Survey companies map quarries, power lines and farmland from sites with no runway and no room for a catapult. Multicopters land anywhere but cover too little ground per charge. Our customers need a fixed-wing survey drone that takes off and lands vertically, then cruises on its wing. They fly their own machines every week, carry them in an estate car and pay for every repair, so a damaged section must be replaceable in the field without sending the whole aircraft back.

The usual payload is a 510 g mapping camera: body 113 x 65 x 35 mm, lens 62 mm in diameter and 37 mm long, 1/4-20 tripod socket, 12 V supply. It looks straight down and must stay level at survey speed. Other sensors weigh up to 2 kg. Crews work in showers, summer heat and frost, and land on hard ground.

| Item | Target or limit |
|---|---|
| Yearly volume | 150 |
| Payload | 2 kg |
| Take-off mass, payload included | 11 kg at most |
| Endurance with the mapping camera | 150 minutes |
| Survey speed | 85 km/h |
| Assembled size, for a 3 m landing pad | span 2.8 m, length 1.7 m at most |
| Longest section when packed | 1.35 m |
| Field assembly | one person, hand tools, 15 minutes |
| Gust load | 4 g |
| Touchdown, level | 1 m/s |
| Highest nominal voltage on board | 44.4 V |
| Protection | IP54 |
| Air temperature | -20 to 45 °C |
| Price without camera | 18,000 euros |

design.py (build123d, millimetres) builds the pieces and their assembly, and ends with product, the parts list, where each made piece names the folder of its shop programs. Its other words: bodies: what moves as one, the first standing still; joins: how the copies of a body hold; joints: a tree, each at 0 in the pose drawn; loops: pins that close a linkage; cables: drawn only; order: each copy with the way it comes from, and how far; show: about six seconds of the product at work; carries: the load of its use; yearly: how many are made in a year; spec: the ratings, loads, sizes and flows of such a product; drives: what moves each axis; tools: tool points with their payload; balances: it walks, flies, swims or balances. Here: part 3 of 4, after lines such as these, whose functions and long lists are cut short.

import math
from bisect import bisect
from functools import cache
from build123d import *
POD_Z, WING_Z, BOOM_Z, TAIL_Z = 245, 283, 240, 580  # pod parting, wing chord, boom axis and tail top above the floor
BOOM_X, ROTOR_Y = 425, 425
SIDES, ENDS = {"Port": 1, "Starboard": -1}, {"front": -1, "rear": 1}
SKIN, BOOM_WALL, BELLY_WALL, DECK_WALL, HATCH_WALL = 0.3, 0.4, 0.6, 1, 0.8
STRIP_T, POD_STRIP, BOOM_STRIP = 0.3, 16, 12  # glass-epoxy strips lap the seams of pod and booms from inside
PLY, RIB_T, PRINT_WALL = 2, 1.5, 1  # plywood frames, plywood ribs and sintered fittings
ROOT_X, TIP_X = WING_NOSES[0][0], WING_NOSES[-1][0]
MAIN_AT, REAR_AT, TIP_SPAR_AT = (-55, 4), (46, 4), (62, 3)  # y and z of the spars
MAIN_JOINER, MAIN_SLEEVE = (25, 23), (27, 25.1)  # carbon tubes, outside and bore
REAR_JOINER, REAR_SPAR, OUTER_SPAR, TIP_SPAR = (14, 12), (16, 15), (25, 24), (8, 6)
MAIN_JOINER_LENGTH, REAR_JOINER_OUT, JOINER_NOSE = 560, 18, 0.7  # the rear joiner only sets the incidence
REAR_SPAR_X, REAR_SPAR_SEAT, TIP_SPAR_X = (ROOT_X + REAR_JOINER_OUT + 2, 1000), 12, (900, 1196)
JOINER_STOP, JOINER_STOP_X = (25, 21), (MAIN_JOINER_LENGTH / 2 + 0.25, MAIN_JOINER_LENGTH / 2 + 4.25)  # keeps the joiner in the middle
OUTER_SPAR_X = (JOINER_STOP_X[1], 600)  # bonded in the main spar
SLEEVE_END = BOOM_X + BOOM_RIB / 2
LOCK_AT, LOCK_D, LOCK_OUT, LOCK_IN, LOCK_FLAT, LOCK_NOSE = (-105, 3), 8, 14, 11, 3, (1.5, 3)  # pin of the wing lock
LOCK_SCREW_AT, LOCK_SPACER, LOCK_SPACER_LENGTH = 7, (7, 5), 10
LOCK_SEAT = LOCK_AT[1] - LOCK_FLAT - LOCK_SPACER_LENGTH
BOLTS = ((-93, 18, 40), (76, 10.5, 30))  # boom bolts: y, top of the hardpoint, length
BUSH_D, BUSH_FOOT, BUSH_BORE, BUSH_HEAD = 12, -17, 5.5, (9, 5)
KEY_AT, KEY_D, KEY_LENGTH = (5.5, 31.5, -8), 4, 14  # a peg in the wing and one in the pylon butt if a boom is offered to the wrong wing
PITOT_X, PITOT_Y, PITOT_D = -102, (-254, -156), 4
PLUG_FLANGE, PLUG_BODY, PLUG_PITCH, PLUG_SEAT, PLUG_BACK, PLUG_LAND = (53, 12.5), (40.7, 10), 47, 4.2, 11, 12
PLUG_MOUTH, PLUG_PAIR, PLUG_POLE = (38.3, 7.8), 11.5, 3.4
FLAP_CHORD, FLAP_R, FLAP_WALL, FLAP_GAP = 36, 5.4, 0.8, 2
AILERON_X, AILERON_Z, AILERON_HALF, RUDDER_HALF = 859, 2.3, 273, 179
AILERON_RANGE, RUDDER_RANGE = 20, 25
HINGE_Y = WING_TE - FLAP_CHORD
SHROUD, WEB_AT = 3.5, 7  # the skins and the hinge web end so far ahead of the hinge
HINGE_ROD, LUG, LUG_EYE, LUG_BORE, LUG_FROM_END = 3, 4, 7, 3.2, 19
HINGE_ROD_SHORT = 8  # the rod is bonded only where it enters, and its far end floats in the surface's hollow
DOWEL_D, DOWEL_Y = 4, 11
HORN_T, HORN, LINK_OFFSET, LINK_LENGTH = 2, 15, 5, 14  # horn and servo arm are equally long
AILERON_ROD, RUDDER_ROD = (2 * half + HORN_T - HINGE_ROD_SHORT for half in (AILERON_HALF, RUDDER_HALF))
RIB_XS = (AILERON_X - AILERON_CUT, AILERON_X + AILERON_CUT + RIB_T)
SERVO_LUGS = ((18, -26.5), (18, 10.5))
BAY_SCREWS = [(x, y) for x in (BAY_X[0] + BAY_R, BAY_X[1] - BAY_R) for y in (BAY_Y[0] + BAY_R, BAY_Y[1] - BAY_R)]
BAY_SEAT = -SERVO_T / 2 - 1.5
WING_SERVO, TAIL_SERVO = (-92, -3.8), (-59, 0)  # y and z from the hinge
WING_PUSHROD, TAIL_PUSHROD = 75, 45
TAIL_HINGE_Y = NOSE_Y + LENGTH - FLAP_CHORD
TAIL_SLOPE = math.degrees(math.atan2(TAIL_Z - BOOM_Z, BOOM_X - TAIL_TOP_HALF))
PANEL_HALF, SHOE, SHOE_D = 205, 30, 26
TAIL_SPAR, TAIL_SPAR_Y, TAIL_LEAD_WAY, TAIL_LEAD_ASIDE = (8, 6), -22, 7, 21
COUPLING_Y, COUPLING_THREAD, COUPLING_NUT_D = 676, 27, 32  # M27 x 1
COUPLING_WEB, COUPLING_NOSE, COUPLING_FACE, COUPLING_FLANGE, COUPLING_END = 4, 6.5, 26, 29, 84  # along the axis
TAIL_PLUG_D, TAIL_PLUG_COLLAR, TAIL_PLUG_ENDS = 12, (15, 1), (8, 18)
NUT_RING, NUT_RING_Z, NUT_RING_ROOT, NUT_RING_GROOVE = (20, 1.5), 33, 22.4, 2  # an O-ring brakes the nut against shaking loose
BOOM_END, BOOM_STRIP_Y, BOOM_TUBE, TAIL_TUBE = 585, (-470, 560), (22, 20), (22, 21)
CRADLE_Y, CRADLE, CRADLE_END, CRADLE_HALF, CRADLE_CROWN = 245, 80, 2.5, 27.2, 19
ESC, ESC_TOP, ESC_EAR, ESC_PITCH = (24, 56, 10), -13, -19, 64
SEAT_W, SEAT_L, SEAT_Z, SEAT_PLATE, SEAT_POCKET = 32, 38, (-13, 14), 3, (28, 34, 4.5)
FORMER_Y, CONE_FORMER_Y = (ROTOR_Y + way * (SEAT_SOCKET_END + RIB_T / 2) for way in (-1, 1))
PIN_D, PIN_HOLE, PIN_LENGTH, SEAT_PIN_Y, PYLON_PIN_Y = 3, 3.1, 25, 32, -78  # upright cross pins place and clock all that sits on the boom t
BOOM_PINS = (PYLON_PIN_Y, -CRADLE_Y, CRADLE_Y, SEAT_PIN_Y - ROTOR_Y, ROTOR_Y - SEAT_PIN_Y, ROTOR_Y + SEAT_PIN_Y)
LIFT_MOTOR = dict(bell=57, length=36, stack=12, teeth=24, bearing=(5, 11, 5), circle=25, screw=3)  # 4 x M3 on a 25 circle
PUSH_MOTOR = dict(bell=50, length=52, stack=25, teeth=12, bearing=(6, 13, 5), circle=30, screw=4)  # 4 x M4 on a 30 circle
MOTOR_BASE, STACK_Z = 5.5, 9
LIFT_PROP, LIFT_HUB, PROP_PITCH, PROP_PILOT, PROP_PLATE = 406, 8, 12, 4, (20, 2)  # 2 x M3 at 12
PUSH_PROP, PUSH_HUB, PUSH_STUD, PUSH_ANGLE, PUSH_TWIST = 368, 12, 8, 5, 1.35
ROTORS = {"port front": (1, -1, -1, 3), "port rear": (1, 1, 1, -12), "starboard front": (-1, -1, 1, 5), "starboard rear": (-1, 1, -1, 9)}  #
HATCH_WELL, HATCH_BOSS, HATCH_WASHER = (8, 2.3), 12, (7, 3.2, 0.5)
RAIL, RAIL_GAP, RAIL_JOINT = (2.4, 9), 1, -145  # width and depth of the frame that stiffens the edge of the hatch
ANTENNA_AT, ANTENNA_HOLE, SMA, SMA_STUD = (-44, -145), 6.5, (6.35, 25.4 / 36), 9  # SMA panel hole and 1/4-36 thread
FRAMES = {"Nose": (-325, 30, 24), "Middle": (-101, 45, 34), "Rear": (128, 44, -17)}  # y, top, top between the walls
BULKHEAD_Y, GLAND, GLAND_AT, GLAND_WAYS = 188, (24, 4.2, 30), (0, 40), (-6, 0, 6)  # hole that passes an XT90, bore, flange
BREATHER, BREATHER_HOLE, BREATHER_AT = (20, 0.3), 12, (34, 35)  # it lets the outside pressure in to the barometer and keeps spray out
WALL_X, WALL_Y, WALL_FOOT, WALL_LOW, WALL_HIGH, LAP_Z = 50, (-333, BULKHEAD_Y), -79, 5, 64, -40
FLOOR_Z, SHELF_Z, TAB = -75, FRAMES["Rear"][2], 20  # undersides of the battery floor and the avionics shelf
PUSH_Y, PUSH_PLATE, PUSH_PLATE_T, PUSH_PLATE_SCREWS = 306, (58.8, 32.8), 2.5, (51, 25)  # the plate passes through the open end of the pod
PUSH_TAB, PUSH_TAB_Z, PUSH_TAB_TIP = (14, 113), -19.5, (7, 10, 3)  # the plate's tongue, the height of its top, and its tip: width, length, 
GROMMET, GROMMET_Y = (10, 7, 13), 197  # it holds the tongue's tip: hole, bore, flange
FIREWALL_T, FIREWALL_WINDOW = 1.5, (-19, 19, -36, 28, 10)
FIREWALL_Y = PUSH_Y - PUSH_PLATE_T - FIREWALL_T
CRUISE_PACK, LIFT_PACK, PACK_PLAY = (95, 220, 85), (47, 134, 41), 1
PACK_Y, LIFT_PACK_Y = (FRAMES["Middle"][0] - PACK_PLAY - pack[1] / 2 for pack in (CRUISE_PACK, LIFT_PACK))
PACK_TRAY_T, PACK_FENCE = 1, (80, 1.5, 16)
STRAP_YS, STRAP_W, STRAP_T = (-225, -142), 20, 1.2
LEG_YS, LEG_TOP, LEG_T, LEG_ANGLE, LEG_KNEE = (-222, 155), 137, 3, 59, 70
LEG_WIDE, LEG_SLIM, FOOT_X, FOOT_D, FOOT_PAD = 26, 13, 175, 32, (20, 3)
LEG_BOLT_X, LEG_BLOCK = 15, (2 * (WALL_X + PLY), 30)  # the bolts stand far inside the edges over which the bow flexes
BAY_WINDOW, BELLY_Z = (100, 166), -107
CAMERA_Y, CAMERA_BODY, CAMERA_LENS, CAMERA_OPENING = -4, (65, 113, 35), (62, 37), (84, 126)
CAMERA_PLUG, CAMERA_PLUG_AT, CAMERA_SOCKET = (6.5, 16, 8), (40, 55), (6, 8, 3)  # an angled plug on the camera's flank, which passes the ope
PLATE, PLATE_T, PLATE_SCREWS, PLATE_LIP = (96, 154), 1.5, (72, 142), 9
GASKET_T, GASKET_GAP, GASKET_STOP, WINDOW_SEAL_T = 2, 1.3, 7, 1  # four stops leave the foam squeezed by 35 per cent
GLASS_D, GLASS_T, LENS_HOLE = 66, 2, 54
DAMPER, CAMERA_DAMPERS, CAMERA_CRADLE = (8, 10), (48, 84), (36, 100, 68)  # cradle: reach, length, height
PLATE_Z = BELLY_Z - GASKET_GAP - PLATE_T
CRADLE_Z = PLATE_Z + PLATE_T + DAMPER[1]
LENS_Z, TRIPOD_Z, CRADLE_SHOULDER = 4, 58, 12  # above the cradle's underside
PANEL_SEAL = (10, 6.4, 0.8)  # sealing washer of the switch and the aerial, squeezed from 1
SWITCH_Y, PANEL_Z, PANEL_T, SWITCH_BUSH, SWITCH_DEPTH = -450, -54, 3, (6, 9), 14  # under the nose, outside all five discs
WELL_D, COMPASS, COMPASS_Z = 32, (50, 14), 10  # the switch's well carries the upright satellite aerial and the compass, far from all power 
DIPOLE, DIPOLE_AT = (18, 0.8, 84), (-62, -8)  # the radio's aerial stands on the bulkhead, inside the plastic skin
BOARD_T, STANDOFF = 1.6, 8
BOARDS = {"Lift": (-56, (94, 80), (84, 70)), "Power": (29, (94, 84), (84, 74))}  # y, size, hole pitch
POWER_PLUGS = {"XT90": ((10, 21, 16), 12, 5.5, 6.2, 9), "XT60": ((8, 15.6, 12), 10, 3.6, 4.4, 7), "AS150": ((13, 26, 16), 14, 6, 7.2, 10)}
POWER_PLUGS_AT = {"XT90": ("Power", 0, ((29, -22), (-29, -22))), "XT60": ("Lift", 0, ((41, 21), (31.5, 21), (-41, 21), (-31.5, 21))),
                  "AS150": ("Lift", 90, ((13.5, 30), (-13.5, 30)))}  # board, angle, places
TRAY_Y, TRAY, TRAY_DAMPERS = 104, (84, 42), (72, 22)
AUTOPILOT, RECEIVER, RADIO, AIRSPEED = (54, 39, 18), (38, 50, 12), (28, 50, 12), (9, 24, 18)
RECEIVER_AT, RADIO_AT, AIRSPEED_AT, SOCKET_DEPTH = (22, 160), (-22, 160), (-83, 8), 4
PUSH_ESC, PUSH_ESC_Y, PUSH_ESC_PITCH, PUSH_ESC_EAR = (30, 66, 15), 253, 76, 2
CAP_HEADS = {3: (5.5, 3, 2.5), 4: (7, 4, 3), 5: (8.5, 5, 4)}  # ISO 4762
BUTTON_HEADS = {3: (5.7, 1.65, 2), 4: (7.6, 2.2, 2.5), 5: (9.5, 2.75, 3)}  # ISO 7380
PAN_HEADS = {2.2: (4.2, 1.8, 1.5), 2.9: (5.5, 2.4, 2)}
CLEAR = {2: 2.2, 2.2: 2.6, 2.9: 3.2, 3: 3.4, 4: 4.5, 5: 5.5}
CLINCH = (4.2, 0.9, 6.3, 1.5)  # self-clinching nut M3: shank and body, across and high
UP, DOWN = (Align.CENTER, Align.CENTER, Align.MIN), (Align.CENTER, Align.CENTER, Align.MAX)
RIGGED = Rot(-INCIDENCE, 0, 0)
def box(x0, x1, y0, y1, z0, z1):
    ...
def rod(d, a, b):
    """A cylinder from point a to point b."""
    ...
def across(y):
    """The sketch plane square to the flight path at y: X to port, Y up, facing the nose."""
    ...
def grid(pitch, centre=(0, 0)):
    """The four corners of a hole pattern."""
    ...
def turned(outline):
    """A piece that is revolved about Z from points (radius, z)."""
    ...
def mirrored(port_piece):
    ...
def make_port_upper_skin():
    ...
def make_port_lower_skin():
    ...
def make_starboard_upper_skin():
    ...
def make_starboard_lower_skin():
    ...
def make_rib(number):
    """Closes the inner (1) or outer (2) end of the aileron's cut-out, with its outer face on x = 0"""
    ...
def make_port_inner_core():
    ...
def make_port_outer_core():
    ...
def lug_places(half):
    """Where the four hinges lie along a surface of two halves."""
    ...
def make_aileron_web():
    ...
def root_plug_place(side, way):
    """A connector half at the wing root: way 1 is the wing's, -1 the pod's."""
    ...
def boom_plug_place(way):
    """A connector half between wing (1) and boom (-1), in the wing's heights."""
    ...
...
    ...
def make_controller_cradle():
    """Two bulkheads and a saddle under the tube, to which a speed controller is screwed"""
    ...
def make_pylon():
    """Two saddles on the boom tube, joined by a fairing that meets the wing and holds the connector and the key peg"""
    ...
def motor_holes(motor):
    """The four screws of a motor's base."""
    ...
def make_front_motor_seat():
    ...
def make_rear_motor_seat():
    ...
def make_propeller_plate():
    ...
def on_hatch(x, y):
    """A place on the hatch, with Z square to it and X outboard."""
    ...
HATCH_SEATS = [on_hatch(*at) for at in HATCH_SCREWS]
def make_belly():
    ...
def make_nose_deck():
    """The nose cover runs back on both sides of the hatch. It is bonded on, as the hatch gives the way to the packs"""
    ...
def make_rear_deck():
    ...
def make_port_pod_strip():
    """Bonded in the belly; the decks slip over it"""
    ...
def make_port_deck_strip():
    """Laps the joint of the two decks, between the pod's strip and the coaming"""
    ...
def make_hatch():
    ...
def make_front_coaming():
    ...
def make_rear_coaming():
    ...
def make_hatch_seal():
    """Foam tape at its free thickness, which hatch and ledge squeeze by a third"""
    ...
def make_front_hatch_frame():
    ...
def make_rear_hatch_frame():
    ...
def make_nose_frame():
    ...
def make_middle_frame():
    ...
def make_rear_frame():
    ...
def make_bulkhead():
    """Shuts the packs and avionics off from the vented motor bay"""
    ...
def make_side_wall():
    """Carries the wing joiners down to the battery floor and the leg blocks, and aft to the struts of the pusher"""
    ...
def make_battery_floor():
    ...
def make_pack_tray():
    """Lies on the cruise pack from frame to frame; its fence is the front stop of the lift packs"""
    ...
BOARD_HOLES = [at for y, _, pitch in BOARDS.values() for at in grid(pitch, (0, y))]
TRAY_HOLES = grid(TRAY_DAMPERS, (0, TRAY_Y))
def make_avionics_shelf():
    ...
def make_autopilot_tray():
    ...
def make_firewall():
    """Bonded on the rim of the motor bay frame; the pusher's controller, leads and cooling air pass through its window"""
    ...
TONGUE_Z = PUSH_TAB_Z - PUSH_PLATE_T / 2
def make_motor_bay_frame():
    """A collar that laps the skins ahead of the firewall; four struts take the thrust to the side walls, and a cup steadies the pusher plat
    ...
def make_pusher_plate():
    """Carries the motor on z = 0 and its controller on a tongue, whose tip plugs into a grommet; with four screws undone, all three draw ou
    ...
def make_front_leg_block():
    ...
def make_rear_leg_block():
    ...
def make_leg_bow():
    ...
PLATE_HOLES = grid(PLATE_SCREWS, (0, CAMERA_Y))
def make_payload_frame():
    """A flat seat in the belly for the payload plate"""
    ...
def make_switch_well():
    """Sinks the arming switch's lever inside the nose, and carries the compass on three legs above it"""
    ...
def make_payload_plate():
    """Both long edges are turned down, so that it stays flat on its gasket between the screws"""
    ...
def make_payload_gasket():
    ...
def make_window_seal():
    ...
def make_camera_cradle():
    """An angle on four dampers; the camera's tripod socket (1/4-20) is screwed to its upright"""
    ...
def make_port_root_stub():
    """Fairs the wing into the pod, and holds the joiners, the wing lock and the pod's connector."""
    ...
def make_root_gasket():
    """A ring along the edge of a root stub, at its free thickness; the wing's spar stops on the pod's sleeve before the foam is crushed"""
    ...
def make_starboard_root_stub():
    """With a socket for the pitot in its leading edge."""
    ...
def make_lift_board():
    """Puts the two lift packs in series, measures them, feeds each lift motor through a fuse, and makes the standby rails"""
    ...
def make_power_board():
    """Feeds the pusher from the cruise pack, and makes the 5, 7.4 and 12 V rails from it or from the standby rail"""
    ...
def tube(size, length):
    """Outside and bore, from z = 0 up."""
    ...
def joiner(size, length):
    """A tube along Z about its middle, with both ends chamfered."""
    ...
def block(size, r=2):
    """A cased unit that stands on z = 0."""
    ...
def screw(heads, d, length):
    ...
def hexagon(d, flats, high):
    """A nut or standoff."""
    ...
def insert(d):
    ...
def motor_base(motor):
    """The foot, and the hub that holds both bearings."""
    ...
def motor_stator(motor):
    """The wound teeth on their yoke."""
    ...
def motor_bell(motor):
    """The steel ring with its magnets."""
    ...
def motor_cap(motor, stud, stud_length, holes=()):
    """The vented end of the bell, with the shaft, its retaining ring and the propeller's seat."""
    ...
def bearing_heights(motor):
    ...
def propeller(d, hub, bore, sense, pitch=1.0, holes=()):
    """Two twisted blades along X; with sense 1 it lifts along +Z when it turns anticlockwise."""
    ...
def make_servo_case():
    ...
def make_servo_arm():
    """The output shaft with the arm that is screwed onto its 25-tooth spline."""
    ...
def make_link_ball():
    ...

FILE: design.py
def make_link_socket():
    with BuildPart() as socket:
        Cylinder(3.5, 3.2)
        add(rod(3, (0, 0, 0), (5, 0, 0)))
        add(rod(4, (4.5, 0, 0), (LINK_LENGTH, 0, 0)))
        Sphere(2.45, mode=Mode.SUBTRACT)
        add(rod(2, (6, 0, 0), (LINK_LENGTH, 0, 0)), mode=Mode.SUBTRACT)
    return socket.part


def connector(male):
    """One half of a blind-mate pair, from the mating plane along +Z; its D shape keys it."""
    face = PLUG_SEAT - 1
    with BuildPart() as half:
        with BuildSketch(Plane.XY.offset(face)):
            RectangleRounded(*PLUG_FLANGE, 1)
            with GridLocations(PLUG_PITCH, 0, 2, 1):
                Circle(CLEAR[2.9] / 2, mode=Mode.SUBTRACT)
        extrude(amount=1)
        with BuildSketch(Plane.XY.offset(PLUG_SEAT)):
            RectangleRounded(*PLUG_BODY, 1)
        extrude(amount=PLUG_BACK - PLUG_SEAT)
        with BuildSketch(Plane.XY.offset(face)) as mouth:
            Trapezoid(*PLUG_MOUTH, 80)
            fillet(mouth.vertices(), 2)
            if male:
                nose = mouth.sketch_local
                offset(amount=0.7)
                add(offset(nose, 0.2, mode=Mode.PRIVATE), mode=Mode.SUBTRACT)
            with GridLocations(2 * PLUG_PAIR, 0, 2, 1), GridLocations(2 * PLUG_POLE, 0, 2, 1):
                Circle(1.8 if male else 1.85, mode=Mode.ADD if male else Mode.SUBTRACT)
        extrude(amount=-6)
    return half.part


def make_tail_socket():
    """Its contacts are rings, so it mates at any angle; its collar stops on the coupling's web."""
    r, collar, face = TAIL_PLUG_D / 2, TAIL_PLUG_COLLAR[0] / 2, COUPLING_WEB + TAIL_PLUG_COLLAR[1]
    return turned([(0, -TAIL_PLUG_ENDS[0]), (r, -TAIL_PLUG_ENDS[0]), (r, COUPLING_WEB), (collar, COUPLING_WEB), (collar, face), (4.5, face), (3.55, face - 1), (3.55, -2), (0, -2)])


def make_tail_plug():
    r, collar, face = TAIL_PLUG_D / 2, TAIL_PLUG_COLLAR[0] / 2, COUPLING_NOSE - TAIL_PLUG_COLLAR[1]
    return turned([(0, -1.5), (3, -1.5), (3.5, -1), (3.5, face), (collar, face), (collar, COUPLING_NOSE), (r, COUPLING_NOSE), (r, TAIL_PLUG_ENDS[1]), (0, TAIL_PLUG_ENDS[1])])


def make_lift_controller():
    """Potted, with its fins in the airstream under the boom."""
    wide, long, high = ESC
    with BuildPart() as esc:
        add(box(-wide / 2, wide / 2, -long / 2, long / 2, ESC_TOP - high, ESC_TOP))
        with BuildSketch(Plane.XY.offset(ESC_EAR)):
            RectangleRounded(10, ESC_PITCH + 8, 3)
            with GridLocations(0, ESC_PITCH, 1, 2):
                Circle(CLEAR[2.9] / 2, mode=Mode.SUBTRACT)
        extrude(amount=-1.5)
        with Locations((0, 0, ESC_TOP - high)), GridLocations(4, 0, 6, 1):
            Box(1.4, long, 3, align=DOWN)
    return esc.part


def make_pusher_controller():
    """Potted, with its fins in the air that passes from the belly's slots to the motor."""
    wide, long, high = PUSH_ESC
    with BuildPart() as esc:
        Box(wide - 6, long, high, align=UP)
        with BuildSketch():
            RectangleRounded(10, PUSH_ESC_PITCH + 8, 3)
            with GridLocations(0, PUSH_ESC_PITCH, 1, 2):
                Circle(CLEAR[3] / 2, mode=Mode.SUBTRACT)
        extrude(amount=PUSH_ESC_EAR)
        with Locations(*[(0, 0, high * k / 5) for k in range(1, 5)]):
            Box(wide, long, 1.2)
    return esc.part


def avionics_case(size, sockets):
    """A cased unit with two rows of keyed sockets in its top."""
    case = block(size)
    with BuildPart() as unit:
        add(case)
        with Locations((0, 0, size[2])), GridLocations(12, size[1] - 10, sockets, 2):
            Box(9, 4, SOCKET_DEPTH, align=DOWN, mode=Mode.SUBTRACT)
    return unit.part


def power_socket(kind):
    size, _, pole, hole, mouth = POWER_PLUGS[kind]
    case = block(size)
    with BuildPart() as socket:
        add(case)
        with Locations((0, 0, size[2])):
            Box(size[0] - 2.4, size[1] - 2.4, mouth, align=DOWN, mode=Mode.SUBTRACT)
        with GridLocations(0, 2 * pole, 1, 2):
            Cylinder(hole / 2 - 0.1, BOARD_T + 1.5, align=DOWN)
    return socket.part


def power_plug(kind):
    """It is pushed tight into its socket, which stands on z = 0."""
    size, high, _, _, mouth = POWER_PLUGS[kind]
    grip = block((*size[:2], high))
    with BuildPart() as plug:
        with Locations((0, 0, size[2])):
            add(grip)
            Box(size[0] - 2.36, size[1] - 2.36, mouth - 0.5, align=DOWN)
    return plug.part


def make_strap():
    wide, high = CRUISE_PACK[0], PLY + CRUISE_PACK[2] + PACK_TRAY_T + LIFT_PACK[2]
    with BuildPart() as strap:
        with BuildSketch(across(0)):
            with Locations((0, high / 2)):
                RectangleRounded(wide + 2 * STRAP_T, high + 2 * STRAP_T, STRAP_T)
                Rectangle(wide, high, mode=Mode.SUBTRACT)
        extrude(amount=STRAP_W / 2, both=True)
    return strap.part


def make_camera():
    """Lens down, on z = 0."""
    body = block(CAMERA_BODY, 6)
    with BuildPart() as camera:
        Cylinder(CAMERA_LENS[0] / 2, CAMERA_LENS[1], align=UP)
        chamfer(camera.edges().sort_by(Axis.Z)[0], 3)
        Cylinder(20, 2, align=UP, mode=Mode.SUBTRACT)
        add(Pos(0, 0, CAMERA_LENS[1]) * body)
        add(rod(6.35, (CAMERA_BODY[0] / 2 - 6.5, 0, TRIPOD_Z - LENS_Z), (CAMERA_BODY[0] / 2, 0, TRIPOD_Z - LENS_Z)), mode=Mode.SUBTRACT)
        with Locations(((CAMERA_SOCKET[0] - CAMERA_BODY[0]) / 2, *CAMERA_PLUG_AT)):
            Box(*CAMERA_SOCKET, mode=Mode.SUBTRACT)
    return camera.part


def make_camera_plug():
    """Its nose is pushed tight into the camera's socket."""
    deep, wide, high = CAMERA_SOCKET
    with BuildPart() as plug:
        Box(*CAMERA_PLUG)
        with Locations(((CAMERA_PLUG[0] + deep - 1) / 2, 0, 0)):
            Box(deep - 1, wide + 0.04, high + 0.04)
    return plug.part


def grommet(size):
    hole, bore, flange = (d / 2 for d in size)
    return turned([(bore, -1.5), (flange, -1.5), (flange, 0), (hole, 0), (hole, RIB_T), (flange, RIB_T), (flange, RIB_T + 1.5), (bore, RIB_T + 1.5)])


def make_cable_gland():
    """It is slit to its three ways, and closes round the finished leads; the slit is not drawn"""
    blank = grommet((GLAND[0], 0, GLAND[2]))
    with BuildPart() as gland:
        add(blank)
        with Locations(*[(x, 0) for x in GLAND_WAYS]):
            Cylinder(GLAND[1] / 2, 10, mode=Mode.SUBTRACT)
    return gland.part


def make_foot_pad():
    r, high = FOOT_PAD[0] / 2, FOOT_PAD[1]
    return turned([(0, -high), (r - 1.6, -high), (r, 0), (0, 0)])


def make_damper():
    r, high = DAMPER[0] / 2, DAMPER[1]
    return turned([(0, 4), (1.5, 4), (1.5, 0), (r, 0), (r, high), (1.5, high), (1.5, high - 4), (0, high - 4)])


def make_satellite_aerial():
    """The receiver's second aerial: a helix in a dark cap, lying on the elbow of its SMA bulkhead plug."""
    stem = turned([(0, -SMA_STUD), (SMA[0] / 2, -SMA_STUD), (SMA[0] / 2, 0), (5.5, 0), (5.5, 3), (4, 3), (4, 20), (0, 23)])
    cap = turned([(0, 0), (3.5, 0), (4, 14), (12, 17), (15, 22), (15, 50), (13, 53), (0, 53)])
    with BuildPart() as aerial:
        add(stem)
        add(Pos(0, 0, 18) * Rot(0, -90, 0) * cap)
    return aerial.part


def make_compass():
    """The receiver's first aerial, a patch that looks straight up through the plastic hatch, with the magnetometer."""
    r, high = COMPASS[0] / 2, COMPASS[1]
    return turned([(0, 0), (r, 0), (r, high - 4), (r - 4, high), (0, high)])


def make_clinch_nut():
    shank, sunk, body, high = CLINCH
    return turned([(1.5, -sunk), (shank / 2, -sunk), (shank / 2, 0), (body / 2, 0), (body / 2, high), (1.5, high)])


def make_pitot():
    r, length = PITOT_D / 2, PITOT_Y[1] - PITOT_Y[0]
    return turned([(0.6, 0), (1, 0), (r, 4), (r, length), (0.6, length)])


def make_arming_switch():
    """Its case seats behind the panel on z = 0; its lever must be pulled before it can be thrown."""
    r, high = SWITCH_BUSH[0] / 2, SWITCH_BUSH[1]
    bush = turned([(0, 0), (r, 0), (r, high), (1.1, high), (1.1, high + 2), (2.2, high + 2), (2.2, high + 9.5), (0, high + 10.5)])
    with BuildPart() as switch:
        add(bush)
        Box(13.2, 7.9, SWITCH_DEPTH - 4, align=DOWN)
        with Locations((0, 0, -SWITCH_DEPTH)), GridLocations(4.7, 0, 2, 1):
            Box(0.8, 2, 4, align=UP)
    return switch.part


# ---------------------------------------------------------------- where things lie; port comes before starboard

POD_AT, WING_AT = Pos(0, 0, POD_Z), Pos(0, 0, WING_Z) * RIGGED
ALONG_X, ALONG_Y, FLIP = Rot(0, 90, 0), Rot(-90, 0, 0), Rot(180, 0, 0)
BOTH = tuple(SIDES.values())
BOOMS = [Pos(side * BOOM_X, 0, BOOM_Z) for side in BOTH]
COUPLINGS = [boom * Pos(0, COUPLING_Y, 0) * ALONG_Y for boom in BOOMS]
PANELS = [boom * Pos(0, TAIL_HINGE_Y, 0) * Rot(0, side * TAIL_SLOPE, 0) * Pos(-side * (SHOE + PANEL_HALF), 0, 0) for side, boom in zip(BOTH, BOOMS)]
SHOES = [boom * Pos(0, TAIL_HINGE_Y, 0) * Rot(0, 90 + side * (90 + TAIL_SLOPE), 0) for side, boom in zip(BOTH, BOOMS)]
CRADLES = [boom * Pos(0, end * CRADLE_Y, 0) for boom in BOOMS for end in (-1, 1)]
MOTORS = [Pos(side * BOOM_X, end * ROTOR_Y, BOOM_Z + SEAT_Z[1]) for side, end, _, _ in ROTORS.values()]
BELLS = [motor * Rot(0, 0, angle) for motor, (_, _, _, angle) in zip(MOTORS, ROTORS.values())]
HUBS = [bell * Pos(0, 0, LIFT_MOTOR["length"]) for bell in BELLS]
PUSHER = POD_AT * Pos(0, PUSH_Y, 0) * ALONG_Y
PUSHER_HUB = PUSHER * Pos(0, 0, PUSH_MOTOR["length"] + PUSH_HUB)
WING_PLUGS = [WING_AT * root_plug_place(side, 1) for side in BOTH] + [WING_AT * Pos(side * BOOM_X, 0, 0) * boom_plug_place(1) for side in BOTH]
WING_SOCKETS = [WING_AT * root_plug_place(side, -1) for side in BOTH] + [WING_AT * Pos(side * BOOM_X, 0, 0) * boom_plug_place(-1) for side in BOTH]
LOCKS = [WING_AT * Pos(side * (ROOT_X - LOCK_SCREW_AT), LOCK_AT[0], LOCK_SEAT) for side in BOTH]
KEYS = [WING_AT * Pos(side * (BOOM_X + way * KEY_AT[0]), KEY_AT[1], KEY_AT[2] - KEY_LENGTH / 2) for side in BOTH for way in (1, -1)]

SHELF = POD_AT * Pos(0, 0, SHELF_Z + PLY)
BOARD_AT = {name: SHELF * Pos(0, y, STANDOFF) for name, (y, _, _) in BOARDS.items()}
POWER_AT = {kind: [BOARD_AT[on] * Pos(*at, BOARD_T) * Rot(0, 0, angle) for at in places] for kind, (on, angle, places) in POWER_PLUGS_AT.items()}
PACKS = POD_AT * Pos(0, 0, FLOOR_Z + PLY)
PAYLOAD = POD_AT * Pos(0, CAMERA_Y, 0)
GEL_MOUNTS = [SHELF * Pos(*at) for at in TRAY_HOLES]
DAMPERS = [PAYLOAD * Pos(*at, PLATE_Z + PLATE_T) for at in grid(CAMERA_DAMPERS)]
CAMERA_PLUG_PLACE = Pos(-(CAMERA_BODY[0] + CAMERA_PLUG[0]) / 2, CAMERA_Y + CAMERA_PLUG_AT[0], CRADLE_Z + LENS_Z + CAMERA_PLUG_AT[1])
LEG_BOLTS = [Pos(side * LEG_BOLT_X, y, LEG_TOP) * FLIP for y in LEG_YS for side in BOTH]
PUSH_PLATE_AT, PUSH_ESC_AT = POD_AT * Pos(0, PUSH_Y, 0) * Rot(90, 0, 0), POD_AT * Pos(0, PUSH_ESC_Y, PUSH_TAB_Z)
SWITCH, AERIAL, SEALED = POD_AT * Pos(0, SWITCH_Y, PANEL_Z) * FLIP, POD_AT * on_hatch(*ANTENNA_AT) * Rot(0, 0, 180), Pos(0, 0, PANEL_SEAL[2])


class Surface:
    """A control surface with its servo; the two equal levers make a parallelogram."""

    def __init__(self, hinge, droop, hand, servo, half, swing, pushrod):
        self.hinge, self.half, self.swing = hinge, half, swing
        self.flap = hinge * Rot(droop, 0, 0)
        self.bay = hinge * Pos(0, *servo)
        self.case = self.bay * Rot(0, 90 - 90 * hand, 0)
        self.arm = self.bay * Rot(droop, 0, 0) * Rot(0, 0, 90 - 90 * hand)
        self.axis = Plane(hinge).x_dir
        self.inward = self.axis * hand
        a, b = ((lever * Rot(droop, 0, 0) * Pos(-hand * LINK_OFFSET, 0, -HORN)).position for lever in (self.bay, hinge))
        self.links = [Location(Plane(a, b - a, self.inward)), Location(Plane(b, a - b, self.inward))]
        self.pushrod = self.links[0] * Pos(((b - a).length - pushrod) / 2, 0, 0) * Rot(0, -90, 0)
        self.halves = [self.flap * Pos(way * (HORN_T + half) / 2, 0, 0) for way in (1, -1)]
        self.hinge_rod = self.flap * Pos(HINGE_ROD_SHORT - half - HORN_T / 2, 0, 0) * ALONG_X
        self.servo_screws = [self.bay * Pos(hand * x, y, 1) for x, y in SERVO_LUGS]
        self.cover_screws = [self.bay * Pos(hand * x, y, BAY_SEAT) * FLIP for x, y in BAY_SCREWS]


DROOP = -math.degrees(math.atan2(AILERON_Z, FLAP_CHORD))
AILERONS = [Surface(WING_AT * Pos(side * AILERON_X, HINGE_Y, AILERON_Z), DROOP, side, WING_SERVO, AILERON_HALF, AILERON_RANGE, WING_PUSHROD) for side in BOTH]
RUDDERS = [Surface(panel, 0, 1, TAIL_SERVO, RUDDER_HALF, RUDDER_RANGE, TAIL_PUSHROD) for panel in PANELS]
SURFACES = dict(zip(("port aileron", "starboard aileron", "port ruddervator", "starboard ruddervator"), AILERONS + RUDDERS))


def rib_places(number):
    return [WING_AT * Pos(x, 0, 0) for x in (RIB_XS[number - 1], RIB_T - RIB_XS[number - 1])]


def spar_places(at, start, end):
    return [WING_AT * Pos(x, *at) * ALONG_X for x in (start, -end)]


if __name__ == "__main__":
    def copies(piece, places):
        return [place * piece for place in places]

    short_screw, board_screw = screw(BUTTON_HEADS, 3, 5), screw(BUTTON_HEADS, 3, 6)
    small_tapping, tapping = screw(PAN_HEADS, 2.2, 6.5), screw(PAN_HEADS, 2.9, 8)
    prop_holes = (PROP_PITCH / 2, -PROP_PITCH / 2)
    surfaces = SURFACES.values()
    assembly = Compound(children=[
        POD_AT * make_belly(),  # Belly-1
        POD_AT * make_nose_deck(),  # Nose deck-1
        POD_AT * make_rear_deck(),  # Rear deck-1
        POD_AT * make_port_pod_strip(),  # Port pod strip-1
        POD_AT * mirrored(make_port_pod_strip()),  # Starboard pod strip-1
        POD_AT * make_port_deck_strip(),  # Port deck strip-1
        POD_AT * mirrored(make_port_deck_strip()),  # Starboard deck strip-1
        POD_AT * make_hatch(),  # Hatch-1
        POD_AT * make_front_coaming(),  # Front coaming-1
        POD_AT * make_rear_coaming(),  # Rear coaming-1
        POD_AT * make_hatch_seal(),  # Hatch seal-1
        POD_AT * make_front_hatch_frame(),  # Front hatch frame-1
        POD_AT * make_rear_hatch_frame(),  # Rear hatch frame-1
        *copies(insert(3), [POD_AT * seat * Pos(0, 0, -RAIL[1]) for seat in HATCH_SEATS]),  # Hatch insert
        *copies(tube(HATCH_WASHER[:2], HATCH_WASHER[2]), [POD_AT * seat * Pos(0, 0, -HATCH_WELL[1]) for seat in HATCH_SEATS]),  # Hatch washer
        *copies(screw(BUTTON_HEADS, 3, 12), [POD_AT * seat * Pos(0, 0, HATCH_WASHER[2] - HATCH_WELL[1]) for seat in HATCH_SEATS]),  # Hatch screw
        POD_AT * Pos(0, FRAMES["Nose"][0], 0) * make_nose_frame(),  # Nose frame-1
        POD_AT * Pos(0, FRAMES["Middle"][0], 0) * make_middle_frame(),  # Middle frame-1
        POD_AT * Pos(0, FRAMES["Rear"][0], 0) * make_rear_frame(),  # Rear frame-1
        POD_AT * Pos(0, BULKHEAD_Y, 0) * make_bulkhead(),  # Bulkhead-1
        POD_AT * Pos(GLAND_AT[0], BULKHEAD_Y, GLAND_AT[1]) * ALONG_Y * make_cable_gland(),  # Cable gland-1
        POD_AT * Location(across(BULKHEAD_Y)) * Pos(*BREATHER_AT) * rod(BREATHER[0], (0, 0, 0), (0, 0, BREATHER[1])),  # Breather-1
        *copies(make_side_wall(), [POD_AT * Pos(side * (WALL_X + PLY / 2), 0, 0) for side in BOTH]),  # Side wall
        POD_AT * Pos(0, 0, FLOOR_Z) * make_battery_floor(),  # Battery floor-1
        POD_AT * Pos(0, 0, SHELF_Z) * make_avionics_shelf(),  # Avionics shelf-1
        WING_AT * make_port_root_stub(),  # Port root stub-1
        WING_AT * make_starboard_root_stub(),  # Starboard root stub-1
        *copies(make_root_gasket(), [WING_AT * Pos(x, 0, 0) for x in (ROOT_X - GASKET_GAP, GASKET_GAP - GASKET_T - ROOT_X)]),  # Root gasket
        WING_AT * Pos(-ROOT_X, *MAIN_AT) * ALONG_X * tube(MAIN_SLEEVE, 2 * ROOT_X),  # Pod sleeve-1
        WING_AT * Pos(0, *MAIN_AT) * ALONG_X * joiner(MAIN_JOINER, MAIN_JOINER_LENGTH),  # Main joiner-1
        WING_AT * Pos(0, *REAR_AT) * ALONG_X * joiner(REAR_JOINER, 2 * (ROOT_X + REAR_JOINER_OUT)),  # Rear joiner-1
        *copies(tube(LOCK_SPACER, LOCK_SPACER_LENGTH), LOCKS),  # Lock insert
        *copies(screw(BUTTON_HEADS, 4, 16), [lock * FLIP for lock in LOCKS]),  # Lock screw

        POD_AT * make_front_leg_block(),  # Front leg block-1
        POD_AT * make_rear_leg_block(),  # Rear leg block-1
        *copies(make_leg_bow(), [Pos(0, y, LEG_TOP) for y in LEG_YS]),  # Leg bow
        *copies(make_foot_pad(), [Pos(side * FOOT_X, y, FOOT_PAD[1]) for y in LEG_YS for side in BOTH]),  # Foot pad
        *copies(insert(5), LEG_BOLTS),  # Leg insert
        *copies(screw(BUTTON_HEADS, 5, 10), [bolt * Pos(0, 0, LEG_T) for bolt in LEG_BOLTS]),  # Leg screw

        POD_AT * make_payload_frame(),  # Payload frame-1
        *copies(insert(3), [POD_AT * Pos(*at, BELLY_Z - GASKET_GAP) * FLIP for at in PLATE_HOLES]),  # Payload insert
        PAYLOAD * Pos(0, 0, BELLY_Z - GASKET_GAP) * make_payload_gasket(),  # Payload gasket-1
        PAYLOAD * Pos(0, 0, PLATE_Z) * make_payload_plate(),  # Payload plate-1
        *copies(board_screw, [POD_AT * Pos(*at, PLATE_Z) * FLIP for at in PLATE_HOLES]),  # Payload screw
        PAYLOAD * Pos(0, 0, PLATE_Z + PLATE_T) * make_window_seal(),  # Window seal-1
        PAYLOAD * Pos(0, 0, PLATE_Z + PLATE_T + WINDOW_SEAL_T) * turned([(0, 0), (GLASS_D / 2, 0), (GLASS_D / 2, GLASS_T), (0, GLASS_T)]),  # Window-1
        PAYLOAD * Pos(0, 0, CRADLE_Z) * make_camera_cradle(),  # Camera cradle-1
        PAYLOAD * Pos(0, 0, CRADLE_Z + LENS_Z) * make_camera(),  # Camera-1
        PAYLOAD * Pos(CAMERA_BODY[0] / 2 + PLATE_T, 0, CRADLE_Z + TRIPOD_Z) * ALONG_X * screw({6.35: (11, 3, 4)}, 6.35, 6.35),  # Tripod screw-1
        POD_AT * CAMERA_PLUG_PLACE * make_camera_plug(),  # Camera plug-1
        *copies(make_damper(), DAMPERS),  # Damper
        *copies(make_damper(), GEL_MOUNTS),  # Gel mount
        *copies(short_screw, [mount * end for mount in GEL_MOUNTS for end in (Pos(0, 0, -PLY) * FLIP, Pos(0, 0, DAMPER[1] + PLY))]),  # Tray screw
        *copies(short_screw, [damper * end for damper in DAMPERS for end in (Pos(0, 0, -PLATE_T) * FLIP, Pos(0, 0, DAMPER[1] + PLATE_T))]),  # Cradle screw

        BOARD_AT["Lift"] * make_lift_board(),  # Lift board-1
        BOARD_AT["Power"] * make_power_board(),  # Power board-1
        *copies(hexagon(3, 5.5, STANDOFF), [SHELF * Pos(*at) for at in BOARD_HOLES]),  # Standoff
        *copies(short_screw, [SHELF * Pos(*at) * end for end in (Pos(0, 0, -PLY) * FLIP, Pos(0, 0, STANDOFF + BOARD_T)) for at in BOARD_HOLES]),  # Board screw
        *copies(power_socket("XT90"), POWER_AT["XT90"]),  # XT90 socket
        *copies(power_plug("XT90"), POWER_AT["XT90"]),  # XT90 plug
        *copies(power_socket("XT60"), POWER_AT["XT60"]),  # XT60 socket
        *copies(power_plug("XT60"), POWER_AT["XT60"]),  # XT60 plug
        *copies(power_socket("AS150"), POWER_AT["AS150"]),  # AS150 socket
        *copies(power_plug("AS150"), POWER_AT["AS150"]),  # AS150 plug
        SHELF * Pos(0, TRAY_Y, DAMPER[1]) * make_autopilot_tray(),  # Autopilot tray-1
        SHELF * Pos(0, TRAY_Y, DAMPER[1] + PLY) * avionics_case(AUTOPILOT, 4),  # Autopilot-1
        SHELF * Pos(*RECEIVER_AT) * avionics_case(RECEIVER, 2),  # Satellite receiver-1
        SHELF * Pos(*RADIO_AT) * avionics_case(RADIO, 1),  # Radio-1
        POD_AT * Pos(-WALL_X - PLY - AIRSPEED[0] / 2, *AIRSPEED_AT) * block(AIRSPEED),  # Airspeed sensor-1
        WING_AT * Pos(PITOT_X, PITOT_Y[0], 0) * ALONG_Y * make_pitot(),  # Pitot-1
        AERIAL * SEALED * make_satellite_aerial(),  # Satellite aerial-1
        POD_AT * Pos(DIPOLE_AT[0], BULKHEAD_Y - DIPOLE[1] / 2, DIPOLE_AT[1]) * Box(*DIPOLE),  # Radio aerial-1
        AERIAL * Pos(0, 0, -HATCH_WALL - 0.3) * FLIP * hexagon(SMA[0], 8, 2),  # Aerial nut-1
        POD_AT * make_switch_well(),  # Switch well-1
        POD_AT * Pos(0, SWITCH_Y, COMPASS_Z) * make_compass(),  # Compass-1
        SWITCH * Pos(0, 0, -PANEL_T) * make_arming_switch(),  # Arming switch-1
        SWITCH * SEALED * hexagon(SWITCH_BUSH[0], 8, 2),  # Switch nut-1
        *copies(tube(PANEL_SEAL[:2], PANEL_SEAL[2]), [SWITCH, AERIAL]),  # Sealing washer
        PACKS * Pos(0, PACK_Y, 0) * block(CRUISE_PACK, 5),  # Cruise pack-1
        PACKS * Pos(0, PACK_Y, CRUISE_PACK[2]) * make_pack_tray(),  # Pack tray-1
        *copies(block(LIFT_PACK, 4), [PACKS * Pos(side * (CRUISE_PACK[0] - LIFT_PACK[0]) / 2, LIFT_PACK_Y, CRUISE_PACK[2] + PACK_TRAY_T) for side in BOTH]),  # Lift pack
        *copies(make_strap(), [POD_AT * Pos(0, y, FLOOR_Z) for y in STRAP_YS]),  # Pack strap

        POD_AT * make_motor_bay_frame(),  # Motor bay frame-1
        POD_AT * Pos(0, GROMMET_Y, TONGUE_Z) * ALONG_Y * grommet(GROMMET),  # Grommet-1
        POD_AT * Pos(0, FIREWALL_Y, 0) * make_firewall(),  # Firewall-1
        *copies(make_clinch_nut(), [PUSH_PLATE_AT * Pos(*at, PUSH_PLATE_T + FIREWALL_T) for at in grid(PUSH_PLATE_SCREWS)]),  # Firewall nut
        PUSH_PLATE_AT * make_pusher_plate(),  # Pusher plate-1
        *copies(board_screw, [PUSH_PLATE_AT * Pos(*at) * FLIP for at in grid(PUSH_PLATE_SCREWS)]),  # Pusher plate screw
        PUSHER * motor_base(PUSH_MOTOR),  # Pusher base-1
        PUSHER * motor_stator(PUSH_MOTOR),  # Pusher stator-1
        *copies(tube(PUSH_MOTOR["bearing"][1::-1], PUSH_MOTOR["bearing"][2]), [PUSHER * Pos(0, 0, z) for z in bearing_heights(PUSH_MOTOR)]),  # Pusher bearing
        PUSHER * motor_bell(PUSH_MOTOR),  # Pusher bell-1
        PUSHER * motor_cap(PUSH_MOTOR, PUSH_STUD, 25),  # Pusher shaft-1
        *copies(screw(CAP_HEADS, 4, 8), [PUSHER * Pos(*at, -PUSH_PLATE_T) * FLIP for at in motor_holes(PUSH_MOTOR)]),  # Pusher screw
        PUSHER_HUB * Rot(0, 0, PUSH_ANGLE) * FLIP * propeller(PUSH_PROP, PUSH_HUB, PUSH_STUD, 1, PUSH_TWIST),  # Pusher propeller-1
        PUSHER_HUB * tube((16, 8.4), 1.6),  # Pusher washer-1
        PUSHER_HUB * Pos(0, 0, 1.6) * hexagon(PUSH_STUD, 13, 9.2),  # Pusher nut-1
        PUSH_ESC_AT * make_pusher_controller(),  # Pusher controller-1
        *copies(screw(BUTTON_HEADS, 3, 10), [PUSH_ESC_AT * Pos(0, way * PUSH_ESC_PITCH / 2, PUSH_ESC_EAR) for way in BOTH]),  # Pusher controller screw
        *copies(hexagon(3, 5.5, 4), [PUSH_ESC_AT * Pos(0, way * PUSH_ESC_PITCH / 2, -PUSH_PLATE_T) * FLIP for way in BOTH]),  # Pusher controller nut

        WING_AT * make_port_upper_skin(),  # Port upper skin-1
        WING_AT * make_port_lower_skin(),  # Port lower skin-1
        WING_AT * make_port_inner_core(),  # Port inner core-1
        WING_AT * make_port_outer_core(),  # Port outer core-1
        WING_AT * make_port_root_rib(),  # Port root rib-1
        WING_AT * make_port_wing_tip(),  # Port wing tip-1
        WING_AT * make_port_servo_frame(),  # Port servo frame-1
        WING_AT * make_port_servo_cover(),  # Port servo cover-1
        WING_AT * make_starboard_upper_skin(),  # Starboard upper skin-1
        WING_AT * make_starboard_lower_skin(),  # Starboard lower skin-1
        WING_AT * mirrored(make_port_inner_core()),  # Starboard inner core-1
        WING_AT * mirrored(make_port_outer_core()),  # Starboard outer core-1
        WING_AT * make_starboard_root_rib(),  # Starboard root rib-1
        WING_AT * make_starboard_wing_tip(),  # Starboard wing tip-1
        WING_AT * make_starboard_servo_frame(),  # Starboard servo frame-1
        WING_AT * make_starboard_servo_cover(),  # Starboard servo cover-1
        *copies(tube(MAIN_SLEEVE, SLEEVE_END - ROOT_X), spar_places(MAIN_AT, ROOT_X, SLEEVE_END)),  # Main spar
        *copies(tube(REAR_SPAR, REAR_SPAR_X[1] - REAR_SPAR_X[0]), spar_places(REAR_AT, *REAR_SPAR_X)),  # Rear spar
        *copies(tube(JOINER_STOP, JOINER_STOP_X[1] - JOINER_STOP_X[0]), spar_places(MAIN_AT, *JOINER_STOP_X)),  # Joiner stop
        *copies(tube(OUTER_SPAR, OUTER_SPAR_X[1] - OUTER_SPAR_X[0]), spar_places(MAIN_AT, *OUTER_SPAR_X)),  # Outer spar
        *copies(tube(TIP_SPAR, TIP_SPAR_X[1] - TIP_SPAR_X[0]), spar_places(TIP_SPAR_AT, *TIP_SPAR_X)),  # Tip spar
        *copies(make_rib(1), rib_places(1)),  # Rib 1
        *copies(make_rib(2), rib_places(2)),  # Rib 2
        *copies(make_boom_rib(), [WING_AT * Pos(side * BOOM_X, 0, 0) for side in BOTH]),  # Boom rib
        *copies(make_aileron_web(), [s.hinge * Pos(0, -WEB_AT - RIB_T / 2, 0) * Rot(0, 0, 90 - 90 * side) for side, s in zip(BOTH, AILERONS)]),  # Aileron web
        *copies(make_lock_pin(), [WING_AT * Location(Plane((side * ROOT_X, *LOCK_AT), (0, 0, 1), (-side, 0, 0))) for side in BOTH]),  # Lock pin
        *copies(rod(KEY_D, (0, 0, 0), (0, 0, KEY_LENGTH)), KEYS),  # Key peg
        *copies(make_front_hardpoint(), [WING_AT * Pos(side * BOOM_X, BOLTS[0][0], BUSH_FOOT) for side in BOTH]),  # Front hardpoint
        *copies(make_rear_hardpoint(), [WING_AT * Pos(side * BOOM_X, BOLTS[1][0], BUSH_FOOT) for side in BOTH]),  # Rear hardpoint
        *copies(screw(CAP_HEADS, 5, BOLTS[0][2]), [WING_AT * Pos(side * BOOM_X, BOLTS[0][0], BOLTS[0][1] - BUSH_HEAD[1]) for side in BOTH]),  # Front boom bolt
        *copies(screw(CAP_HEADS, 5, BOLTS[1][2]), [WING_AT * Pos(side * BOOM_X, BOLTS[1][0], BOLTS[1][1] - BUSH_HEAD[1]) for side in BOTH]),  # Rear boom bolt
        *copies(connector(True), WING_PLUGS),  # Module plug
        *copies(connector(False), WING_SOCKETS),  # Module socket
        *copies(tapping, [at * Pos(way * PLUG_PITCH / 2, 0, PLUG_SEAT - 1) * FLIP for at in WING_PLUGS + WING_SOCKETS for way in BOTH]),  # Connector screw

        *copies(make_aileron_half(), [at for s in AILERONS for at in s.halves]),  # Aileron half
        *copies(make_ruddervator_half(), [at for s in RUDDERS for at in s.halves]),  # Ruddervator half
        *copies(make_horn(), [s.flap for s in surfaces]),  # Horn
        *copies(rod(DOWEL_D, (0, 0, 0), (0, 0, 10)), [s.flap * Pos(-5, DOWEL_Y, 0) * ALONG_X for s in surfaces]),  # Horn dowel
        *copies(rod(HINGE_ROD, (0, 0, 0), (0, 0, AILERON_ROD)), [s.hinge_rod for s in AILERONS]),  # Aileron hinge rod
        *copies(rod(HINGE_ROD, (0, 0, 0), (0, 0, RUDDER_ROD)), [s.hinge_rod for s in RUDDERS]),  # Ruddervator hinge rod
        *copies(make_hinge_lug(), [s.hinge * Pos(x, 0, 0) for s in surfaces for x in lug_places(s.half)]),  # Hinge lug
        *copies(make_servo_case(), [s.case for s in surfaces]),  # Servo
        *copies(make_servo_arm(), [s.arm for s in surfaces]),  # Servo arm
        *copies(small_tapping, [at for s in surfaces for at in s.servo_screws]),  # Servo screw
        *copies(small_tapping, [at for s in surfaces for at in s.cover_screws]),  # Cover screw
        *copies(make_link_ball(), [at for s in surfaces for at in s.links]),  # Link ball
        *copies(make_link_socket(), [at for s in surfaces for at in s.links]),  # Link socket
        *copies(hexagon(2, 4, 1.6), [at * Pos(0, 0, LINK_OFFSET + HORN_T / 2) for s in surfaces for at in s.links]),  # Link nut
        *copies(hexagon(2, 4, 1.6), [at * Pos(LINK_LENGTH, 0, 0) * ALONG_X for s in surfaces for at in s.links]),  # Pushrod nut
        *copies(rod(2, (0, 0, -WING_PUSHROD), (0, 0, 0)), [s.pushrod for s in AILERONS]),  # Aileron pushrod
        *copies(rod(2, (0, 0, -TAIL_PUSHROD), (0, 0, 0)), [s.pushrod for s in RUDDERS]),  # Ruddervator pushrod

        *copies(make_upper_boom_shell(), BOOMS),  # Upper boom shell
        *copies(make_lower_boom_shell(), BOOMS),  # Lower boom shell
        *copies(make_port_boom_strip(), BOOMS),  # Port boom strip
        *copies(mirrored(make_port_boom_strip()), BOOMS),  # Starboard boom strip
        *copies(pinned_tube(BOOM_TUBE, SEAT_L / 2 - ROTOR_Y, ROTOR_Y - SEAT_L / 2), BOOMS),  # Boom tube
        *copies(pinned_tube(TAIL_TUBE, ROTOR_Y + SEAT_L / 2, COUPLING_Y), BOOMS),  # Tail tube
        *copies(rod(PIN_D, (0, 0, -PIN_LENGTH / 2), (0, 0, PIN_LENGTH / 2)), [boom * Pos(0, y, 0) for boom in BOOMS for y in BOOM_PINS]),  # Boom pin
        *copies(make_pylon(), BOOMS),  # Pylon
        *copies(insert(5), [WING_AT * Pos(side * BOOM_X, y, BUSH_FOOT) for side in BOTH for y, _, _ in BOLTS]),  # Pylon insert
        *copies(make_controller_cradle(), CRADLES),  # Controller cradle
        *copies(make_lift_controller(), CRADLES),  # Lift controller
        *copies(tapping, [at * Pos(0, way * ESC_PITCH / 2, ESC_EAR - 1.5) * FLIP for at in CRADLES for way in BOTH]),  # Controller screw
        *copies(make_nacelle_former(), [boom * Pos(0, end * FORMER_Y, 0) for boom in BOOMS for end in (-1, 1)]),  # Nacelle former
        *copies(make_cone_former(), [boom * Pos(0, CONE_FORMER_Y, 0) for boom in BOOMS]),  # Cone former
        *copies(make_front_motor_seat(), [boom * Pos(0, -ROTOR_Y, 0) for boom in BOOMS]),  # Front motor seat
        *copies(make_rear_motor_seat(), [boom * Pos(0, ROTOR_Y, 0) for boom in BOOMS]),  # Rear motor seat
        *copies(motor_base(LIFT_MOTOR), MOTORS),  # Lift base
        *copies(motor_stator(LIFT_MOTOR), MOTORS),  # Lift stator
        *copies(tube(LIFT_MOTOR["bearing"][1::-1], LIFT_MOTOR["bearing"][2]), [at * Pos(0, 0, z) for at in MOTORS for z in bearing_heights(LIFT_MOTOR)]),  # Lift bearing
        *copies(motor_bell(LIFT_MOTOR), BELLS),  # Lift bell
        *copies(motor_cap(LIFT_MOTOR, PROP_PILOT, 6, prop_holes), BELLS),  # Lift shaft
        *copies(screw(CAP_HEADS, 3, 8), [at * Pos(*hole, -SEAT_PLATE) * FLIP for at in MOTORS for hole in motor_holes(LIFT_MOTOR)]),  # Motor screw
        *copies(propeller(LIFT_PROP, LIFT_HUB, PROP_PILOT, -1, holes=prop_holes), [HUBS[0], HUBS[3]]),  # Clockwise propeller
        *copies(propeller(LIFT_PROP, LIFT_HUB, PROP_PILOT, 1, holes=prop_holes), [HUBS[1], HUBS[2]]),  # Anticlockwise propeller
        *copies(make_propeller_plate(), [hub * Pos(0, 0, LIFT_HUB) for hub in HUBS]),  # Propeller plate
        *copies(screw(BUTTON_HEADS, 3, 14), [hub * Pos(x, 0, LIFT_HUB + PROP_PLATE[1]) for hub in HUBS for x in prop_holes]),  # Propeller screw

        *copies(make_coupling_socket(), COUPLINGS),  # Coupling socket
        *copies(make_coupling_spigot(), COUPLINGS),  # Coupling spigot
        *copies(make_coupling_nut(), COUPLINGS),  # Coupling nut
        *copies(Torus(sum(NUT_RING) / 2, NUT_RING[1] / 2), [at * Pos(0, 0, NUT_RING_Z) for at in COUPLINGS]),  # Coupling ring
        *copies(make_tail_socket(), COUPLINGS),  # Tail socket
        *copies(make_tail_plug(), COUPLINGS),  # Tail plug
        *copies(make_tail_shoe(), SHOES),  # Tail shoe
        Pos(0, TAIL_HINGE_Y, TAIL_Z) * make_tail_top(),  # Tail top-1
        *copies(make_outer_tail_skin(), PANELS),  # Outer tail skin
        *copies(make_inner_tail_skin(), PANELS),  # Inner tail skin
        *copies(tube(TAIL_SPAR, 2 * PANEL_HALF), [panel * Pos(-PANEL_HALF, TAIL_SPAR_Y, 0) * ALONG_X for panel in PANELS]),  # Tail spar
        *copies(make_tail_core(), PANELS),  # Tail core
        *copies(make_tail_web(), [panel * Pos(0, -WEB_AT - RIB_T / 2, 0) for panel in PANELS]),  # Tail web

        *copies(make_tail_servo_frame(), PANELS),  # Tail servo frame
        *copies(make_tail_servo_cover(), PANELS),  # Tail servo cover
    ])


# ---------------------------------------------------------------- list of pieces

WHITE, BLUE, DARK_BLUE, CARBON = "#f1f0ee paint", "#1479b5 paint", "#2a5f9e paint", "#2b2b2d plastic"
WHITE_SHEET, BLUE_SHEET = "#f1f0ee plastic", "#1479b5 plastic"
ALUMINIUM, SHEET_ALUMINIUM = "aluminium 6061-T6", "aluminium 5052-H32"


def made(material, finish, *names):
    return {name: {"folder": name.lower().replace(" ", "_"), "material": material, "finish": finish} for name in names}


def handed(*names):
    return [f"{side} {name}" for name in names for side in SIDES]


def unit(name, material, finish, grams, threads=()):
    return {"bought": name, "material": material, "finish": finish, "grams": grams, **({"threads": list(threads)} if threads else {})}


def thread(male, d, pitch, start, end):
    return {"male": male, "d": d, "pitch": pitch, "from": list(start), "to": list(end)}


def carbon(size, length, worked=""):
    """Roll-wrapped or pultruded stock, cut to length."""
    grams = math.pi / 4 * (size[0] ** 2 - size[1] ** 2) * length * 1.55e-3
    name = f"carbon fibre tube {size[0]} x {size[1]}" if size[1] else f"carbon fibre rod {size[0]}"
    return unit(f"{name}, {length:g} long{worked}", "carbon fibre", CARBON, round(grams, 1))


def foam_core(litres):
    return unit(f"EPS core {CORE_DENSITY} g a litre, hot-wire cut and bored to drawing by its supplier", "expanded polystyrene", "white plastic", round(CORE_DENSITY * litres))


def strip(wide, length):
    return {**unit(f"glass-epoxy strip {wide} x {STRIP_T}, {length} long", "FR4", "#c9c79a plastic", round(wide * STRIP_T * length * 1.85e-3, 1)), "flexible": True}


def motor_pieces(role, motor, name, grams, shaft_threads):
    pitch = {3: 0.5, 4: 0.7}[motor["screw"]]
    foot = [thread(False, motor["screw"], pitch, (*at, 0), (*at, MOTOR_BASE)) for at in motor_holes(motor)]
    parts = (("base", "aluminium", "black anodised", foot), ("stator", "copper on silicon steel", "copper", ()), ("bearing", "bearing steel", "steel", ()),
             ("bell", "steel with magnets", "black paint", ()), ("shaft", "aluminium and steel", "aluminium", shaft_threads))
    return {f"{role} {part}": unit(name, material, finish, g, threads) for (part, material, finish, threads), g in zip(parts, grams)}


CORE_DENSITY = 25
RIBS = [f"Rib {k + 1}" for k in range(len(RIB_XS))]
SERVO = "splash-proof digital wing servo 10 mm, steel gears 300:1, 7.4 V, 0.75 N m, serial bus, with arm"
MODULE_PAIR = "sealed float-mount blind-mate connector 9W4, 4 x 40 A and 5 x 5 A"
TAIL_PAIR, BALL_LINK = "concentric connector 12 mm, 3 ring contacts, 3 A", "ball link M2, 4.8 ball"
MOUNT_THREADS = [thread(False, 3, 0.5, (0, 0, 0), (0, 0, 4)), thread(False, 3, 0.5, (0, 0, DAMPER[1]), (0, 0, DAMPER[1] - 4))]
PIECES = {
    **made("ASA", WHITE_SHEET, "Belly", "Rear deck", "Hatch", *handed("upper skin", "lower skin"), "Upper boom shell", "Lower boom shell", "Outer tail skin", "Inner tail skin"),
    **made("ASA", BLUE_SHEET, "Nose deck"),
    **made("PA12", WHITE, *handed("root stub", "servo cover"), "Pylon", "Tail shoe", "Tail top", "Tail servo cover", "Ruddervator half",
           "Front leg block", "Rear leg block", "Payload frame", "Switch well"),
    **made("PA12", BLUE, *handed("wing tip")),
    **made("PA12", DARK_BLUE, "Aileron half"),
    **made("PA12", "light grey plastic", "Front coaming", "Rear coaming", "Front hatch frame", "Rear hatch frame", *handed("root rib", "servo frame"),
           "Boom rib", "Hinge lug", "Controller cradle", "Tail servo frame", "Motor bay frame", "Pack tray"),
    **made("plywood", "plywood", *[f"{name} frame" for name in FRAMES], "Bulkhead", "Side wall", "Battery floor", "Avionics shelf", "Autopilot tray", *RIBS,
           "Aileron web", "Tail web", "Nacelle former", "Cone former"),
    **made(ALUMINIUM, "black anodised", "Front motor seat", "Rear motor seat", "Coupling socket", "Coupling spigot", "Coupling nut"),
    **made(ALUMINIUM, "anodised aluminium", "Front hardpoint", "Rear hardpoint", "Horn", "Propeller plate"),
    **made(SHEET_ALUMINIUM, "black anodised", "Camera cradle", "Payload plate", "Firewall", "Pusher plate"),
    **made("aluminium 7075-T6", "#d9d6d2 paint", "Leg bow"),
    **made("stainless steel 303", "stainless steel", "Lock pin"),
    **made("rubber EPDM", "black rubber", "Window seal"),
    **made("foam", "black foam", "Payload gasket", "Root gasket"),
    **made("FR4", "green", "Lift board", "Power board"),
    "Pod sleeve": carbon(MAIN_SLEEVE, 2 * ROOT_X), "Main spar": carbon(MAIN_SLEEVE, SLEEVE_END - ROOT_X),
    "Main joiner": carbon(MAIN_JOINER, MAIN_JOINER_LENGTH, ", chamfered"), "Rear joiner": carbon(REAR_JOINER, 2 * (ROOT_X + REAR_JOINER_OUT), ", chamfered"),
    "Outer spar": carbon(OUTER_SPAR, OUTER_SPAR_X[1] - OUTER_SPAR_X[0]), "Rear spar": carbon(REAR_SPAR, REAR_SPAR_X[1] - REAR_SPAR_X[0]),
    "Tip spar": carbon(TIP_SPAR, TIP_SPAR_X[1] - TIP_SPAR_X[0]), "Tail spar": carbon(TAIL_SPAR, 2 * PANEL_HALF),
    "Boom tube": carbon(BOOM_TUBE, 2 * ROTOR_Y - SEAT_L, ", cross-drilled"), "Tail tube": carbon(TAIL_TUBE, COUPLING_Y - ROTOR_Y - SEAT_L / 2, ", cross-drilled"),
    "Joiner stop": carbon(JOINER_STOP, JOINER_STOP_X[1] - JOINER_STOP_X[0]), "Boom pin": carbon((PIN_D, 0), PIN_LENGTH), "Key peg": carbon((KEY_D, 0), KEY_LENGTH),
    **{name: foam_core(1.7) for name in handed("inner core")}, **{name: foam_core(2.6) for name in handed("outer core")}, "Tail core": foam_core(0.43),
    **{name: strip(POD_STRIP, 880) for name in handed("pod strip")}, **{name: strip(POD_STRIP, 40) for name in handed("deck strip")},
    **{name: strip(BOOM_STRIP, 1035) for name in handed("boom strip")},
    "Aileron hinge rod": carbon((HINGE_ROD, 0), AILERON_ROD), "Ruddervator hinge rod": carbon((HINGE_ROD, 0), RUDDER_ROD),
    **motor_pieces("Lift", LIFT_MOTOR, "brushless outrunner motor 5012, 200 KV, 44.4 V, 1200 W peak", (24, 88, 2, 42, 22),
                   [thread(False, 3, 0.5, (way * PROP_PITCH / 2, 0, LIFT_MOTOR["length"]), (way * PROP_PITCH / 2, 0, LIFT_MOTOR["length"] - 5.5)) for way in BOTH]),
    **motor_pieces("Pusher", PUSH_MOTOR, "brushless outrunner motor 4325, 420 KV, 22.2 V, 1100 W peak", (24, 130, 3, 58, 32),
                   [thread(True, PUSH_STUD, 1.25, (0, 0, PUSH_MOTOR["length"] + 8), (0, 0, PUSH_MOTOR["length"] + 25))]),
    "Clockwise propeller": unit("carbon propeller 16 x 8 inch, clockwise", "carbon fibre", "#55565a plastic", 28),
    "Anticlockwise propeller": unit("carbon propeller 16 x 8 inch, anticlockwise", "carbon fibre", "#55565a plastic", 28),
    "Pusher propeller": unit("carbon propeller 14.5 x 10 inch", "carbon fibre", CARBON, 36),
    "Lift controller": unit("brushless speed controller 40 A, 12S, potted, on an isolated serial bus", "aluminium and epoxy", "black anodised", 34),
    "Pusher controller": unit("brushless speed controller 80 A, 6S, potted, on an isolated serial bus", "aluminium and epoxy", "red anodised", 58),
    "Servo": unit(SERVO, "aluminium", "aluminium", 21), "Servo arm": unit(SERVO, "steel and nylon", "red plastic", 2),
    "Link ball": unit(BALL_LINK, "brass", "brass", 0.7, [thread(True, 2, 0.4, (0, 0, LINK_OFFSET), (0, 0, LINK_OFFSET + 3.5))]),
    "Link socket": unit(BALL_LINK, "nylon", "black plastic", 0.3, [thread(False, 2, 0.4, (LINK_LENGTH, 0, 0), (6, 0, 0))]),
    "Module plug": unit(MODULE_PAIR + ", plug", "steel and PBT", "steel", 14), "Module socket": unit(MODULE_PAIR + ", socket", "steel and PBT", "black plastic", 14),
    "Tail plug": unit(TAIL_PAIR + ", plug", "PBT", "black plastic", 2.5), "Tail socket": unit(TAIL_PAIR + ", socket", "PBT", "black plastic", 2),
    "XT90 socket": unit("XT90 board connector 90 A", "nylon and brass", "yellow plastic", 6), "XT90 plug": unit("XT90-S anti-spark cable plug 90 A", "nylon and brass", "yellow plastic", 8),
    "XT60 socket": unit("XT60 board connector 60 A", "nylon and brass", "yellow plastic", 3), "XT60 plug": unit("XT60 cable plug 60 A", "nylon and brass", "yellow plastic", 3.5),
    "AS150 socket": unit("AS150U board connector 150 A with signal contacts", "nylon and brass", "black plastic", 11),
    "AS150 plug": unit("AS150U anti-spark cable plug 150 A with signal contacts", "nylon and brass", "black plastic", 14),
    "Cruise pack": unit("lithium-ion battery pack 6S 22.2 V 35 Ah with 80 A fuse, protection and thermistor", "lithium cells", "#3a4a66 plastic", 3200),
    "Lift pack": unit("lithium polymer battery pack 6S 22.2 V 4 Ah 45 C with 125 A fuse, protection and thermistor", "lithium cells", "#666a70 plastic", 520),
    "Pack strap": unit("hook-and-loop battery strap 20 x 600", "fabric", "black fabric", 7),
    "Autopilot": unit("autopilot with inertial sensors, barometer and two power inputs, 5 V 2.5 W", "ABS", "dark grey plastic", 40),
    "Compass": unit("multi-band GNSS patch antenna with magnetometer, 5 V 0.2 W", "ABS", "black plastic", 26),
    "Satellite receiver": unit("RTK satellite receiver for two antennas, 5 V 1 W", "aluminium", "blue anodised", 28),
    "Radio": unit("telemetry radio 900 MHz, 5 V 3 W", "aluminium", "aluminium", 24),
    "Airspeed sensor": unit("digital airspeed sensor, 5 V", "ABS", "black plastic", 6),
    "Pitot": unit("pitot-static tube 4 x 98", "aluminium", "dark grey paint", 3),
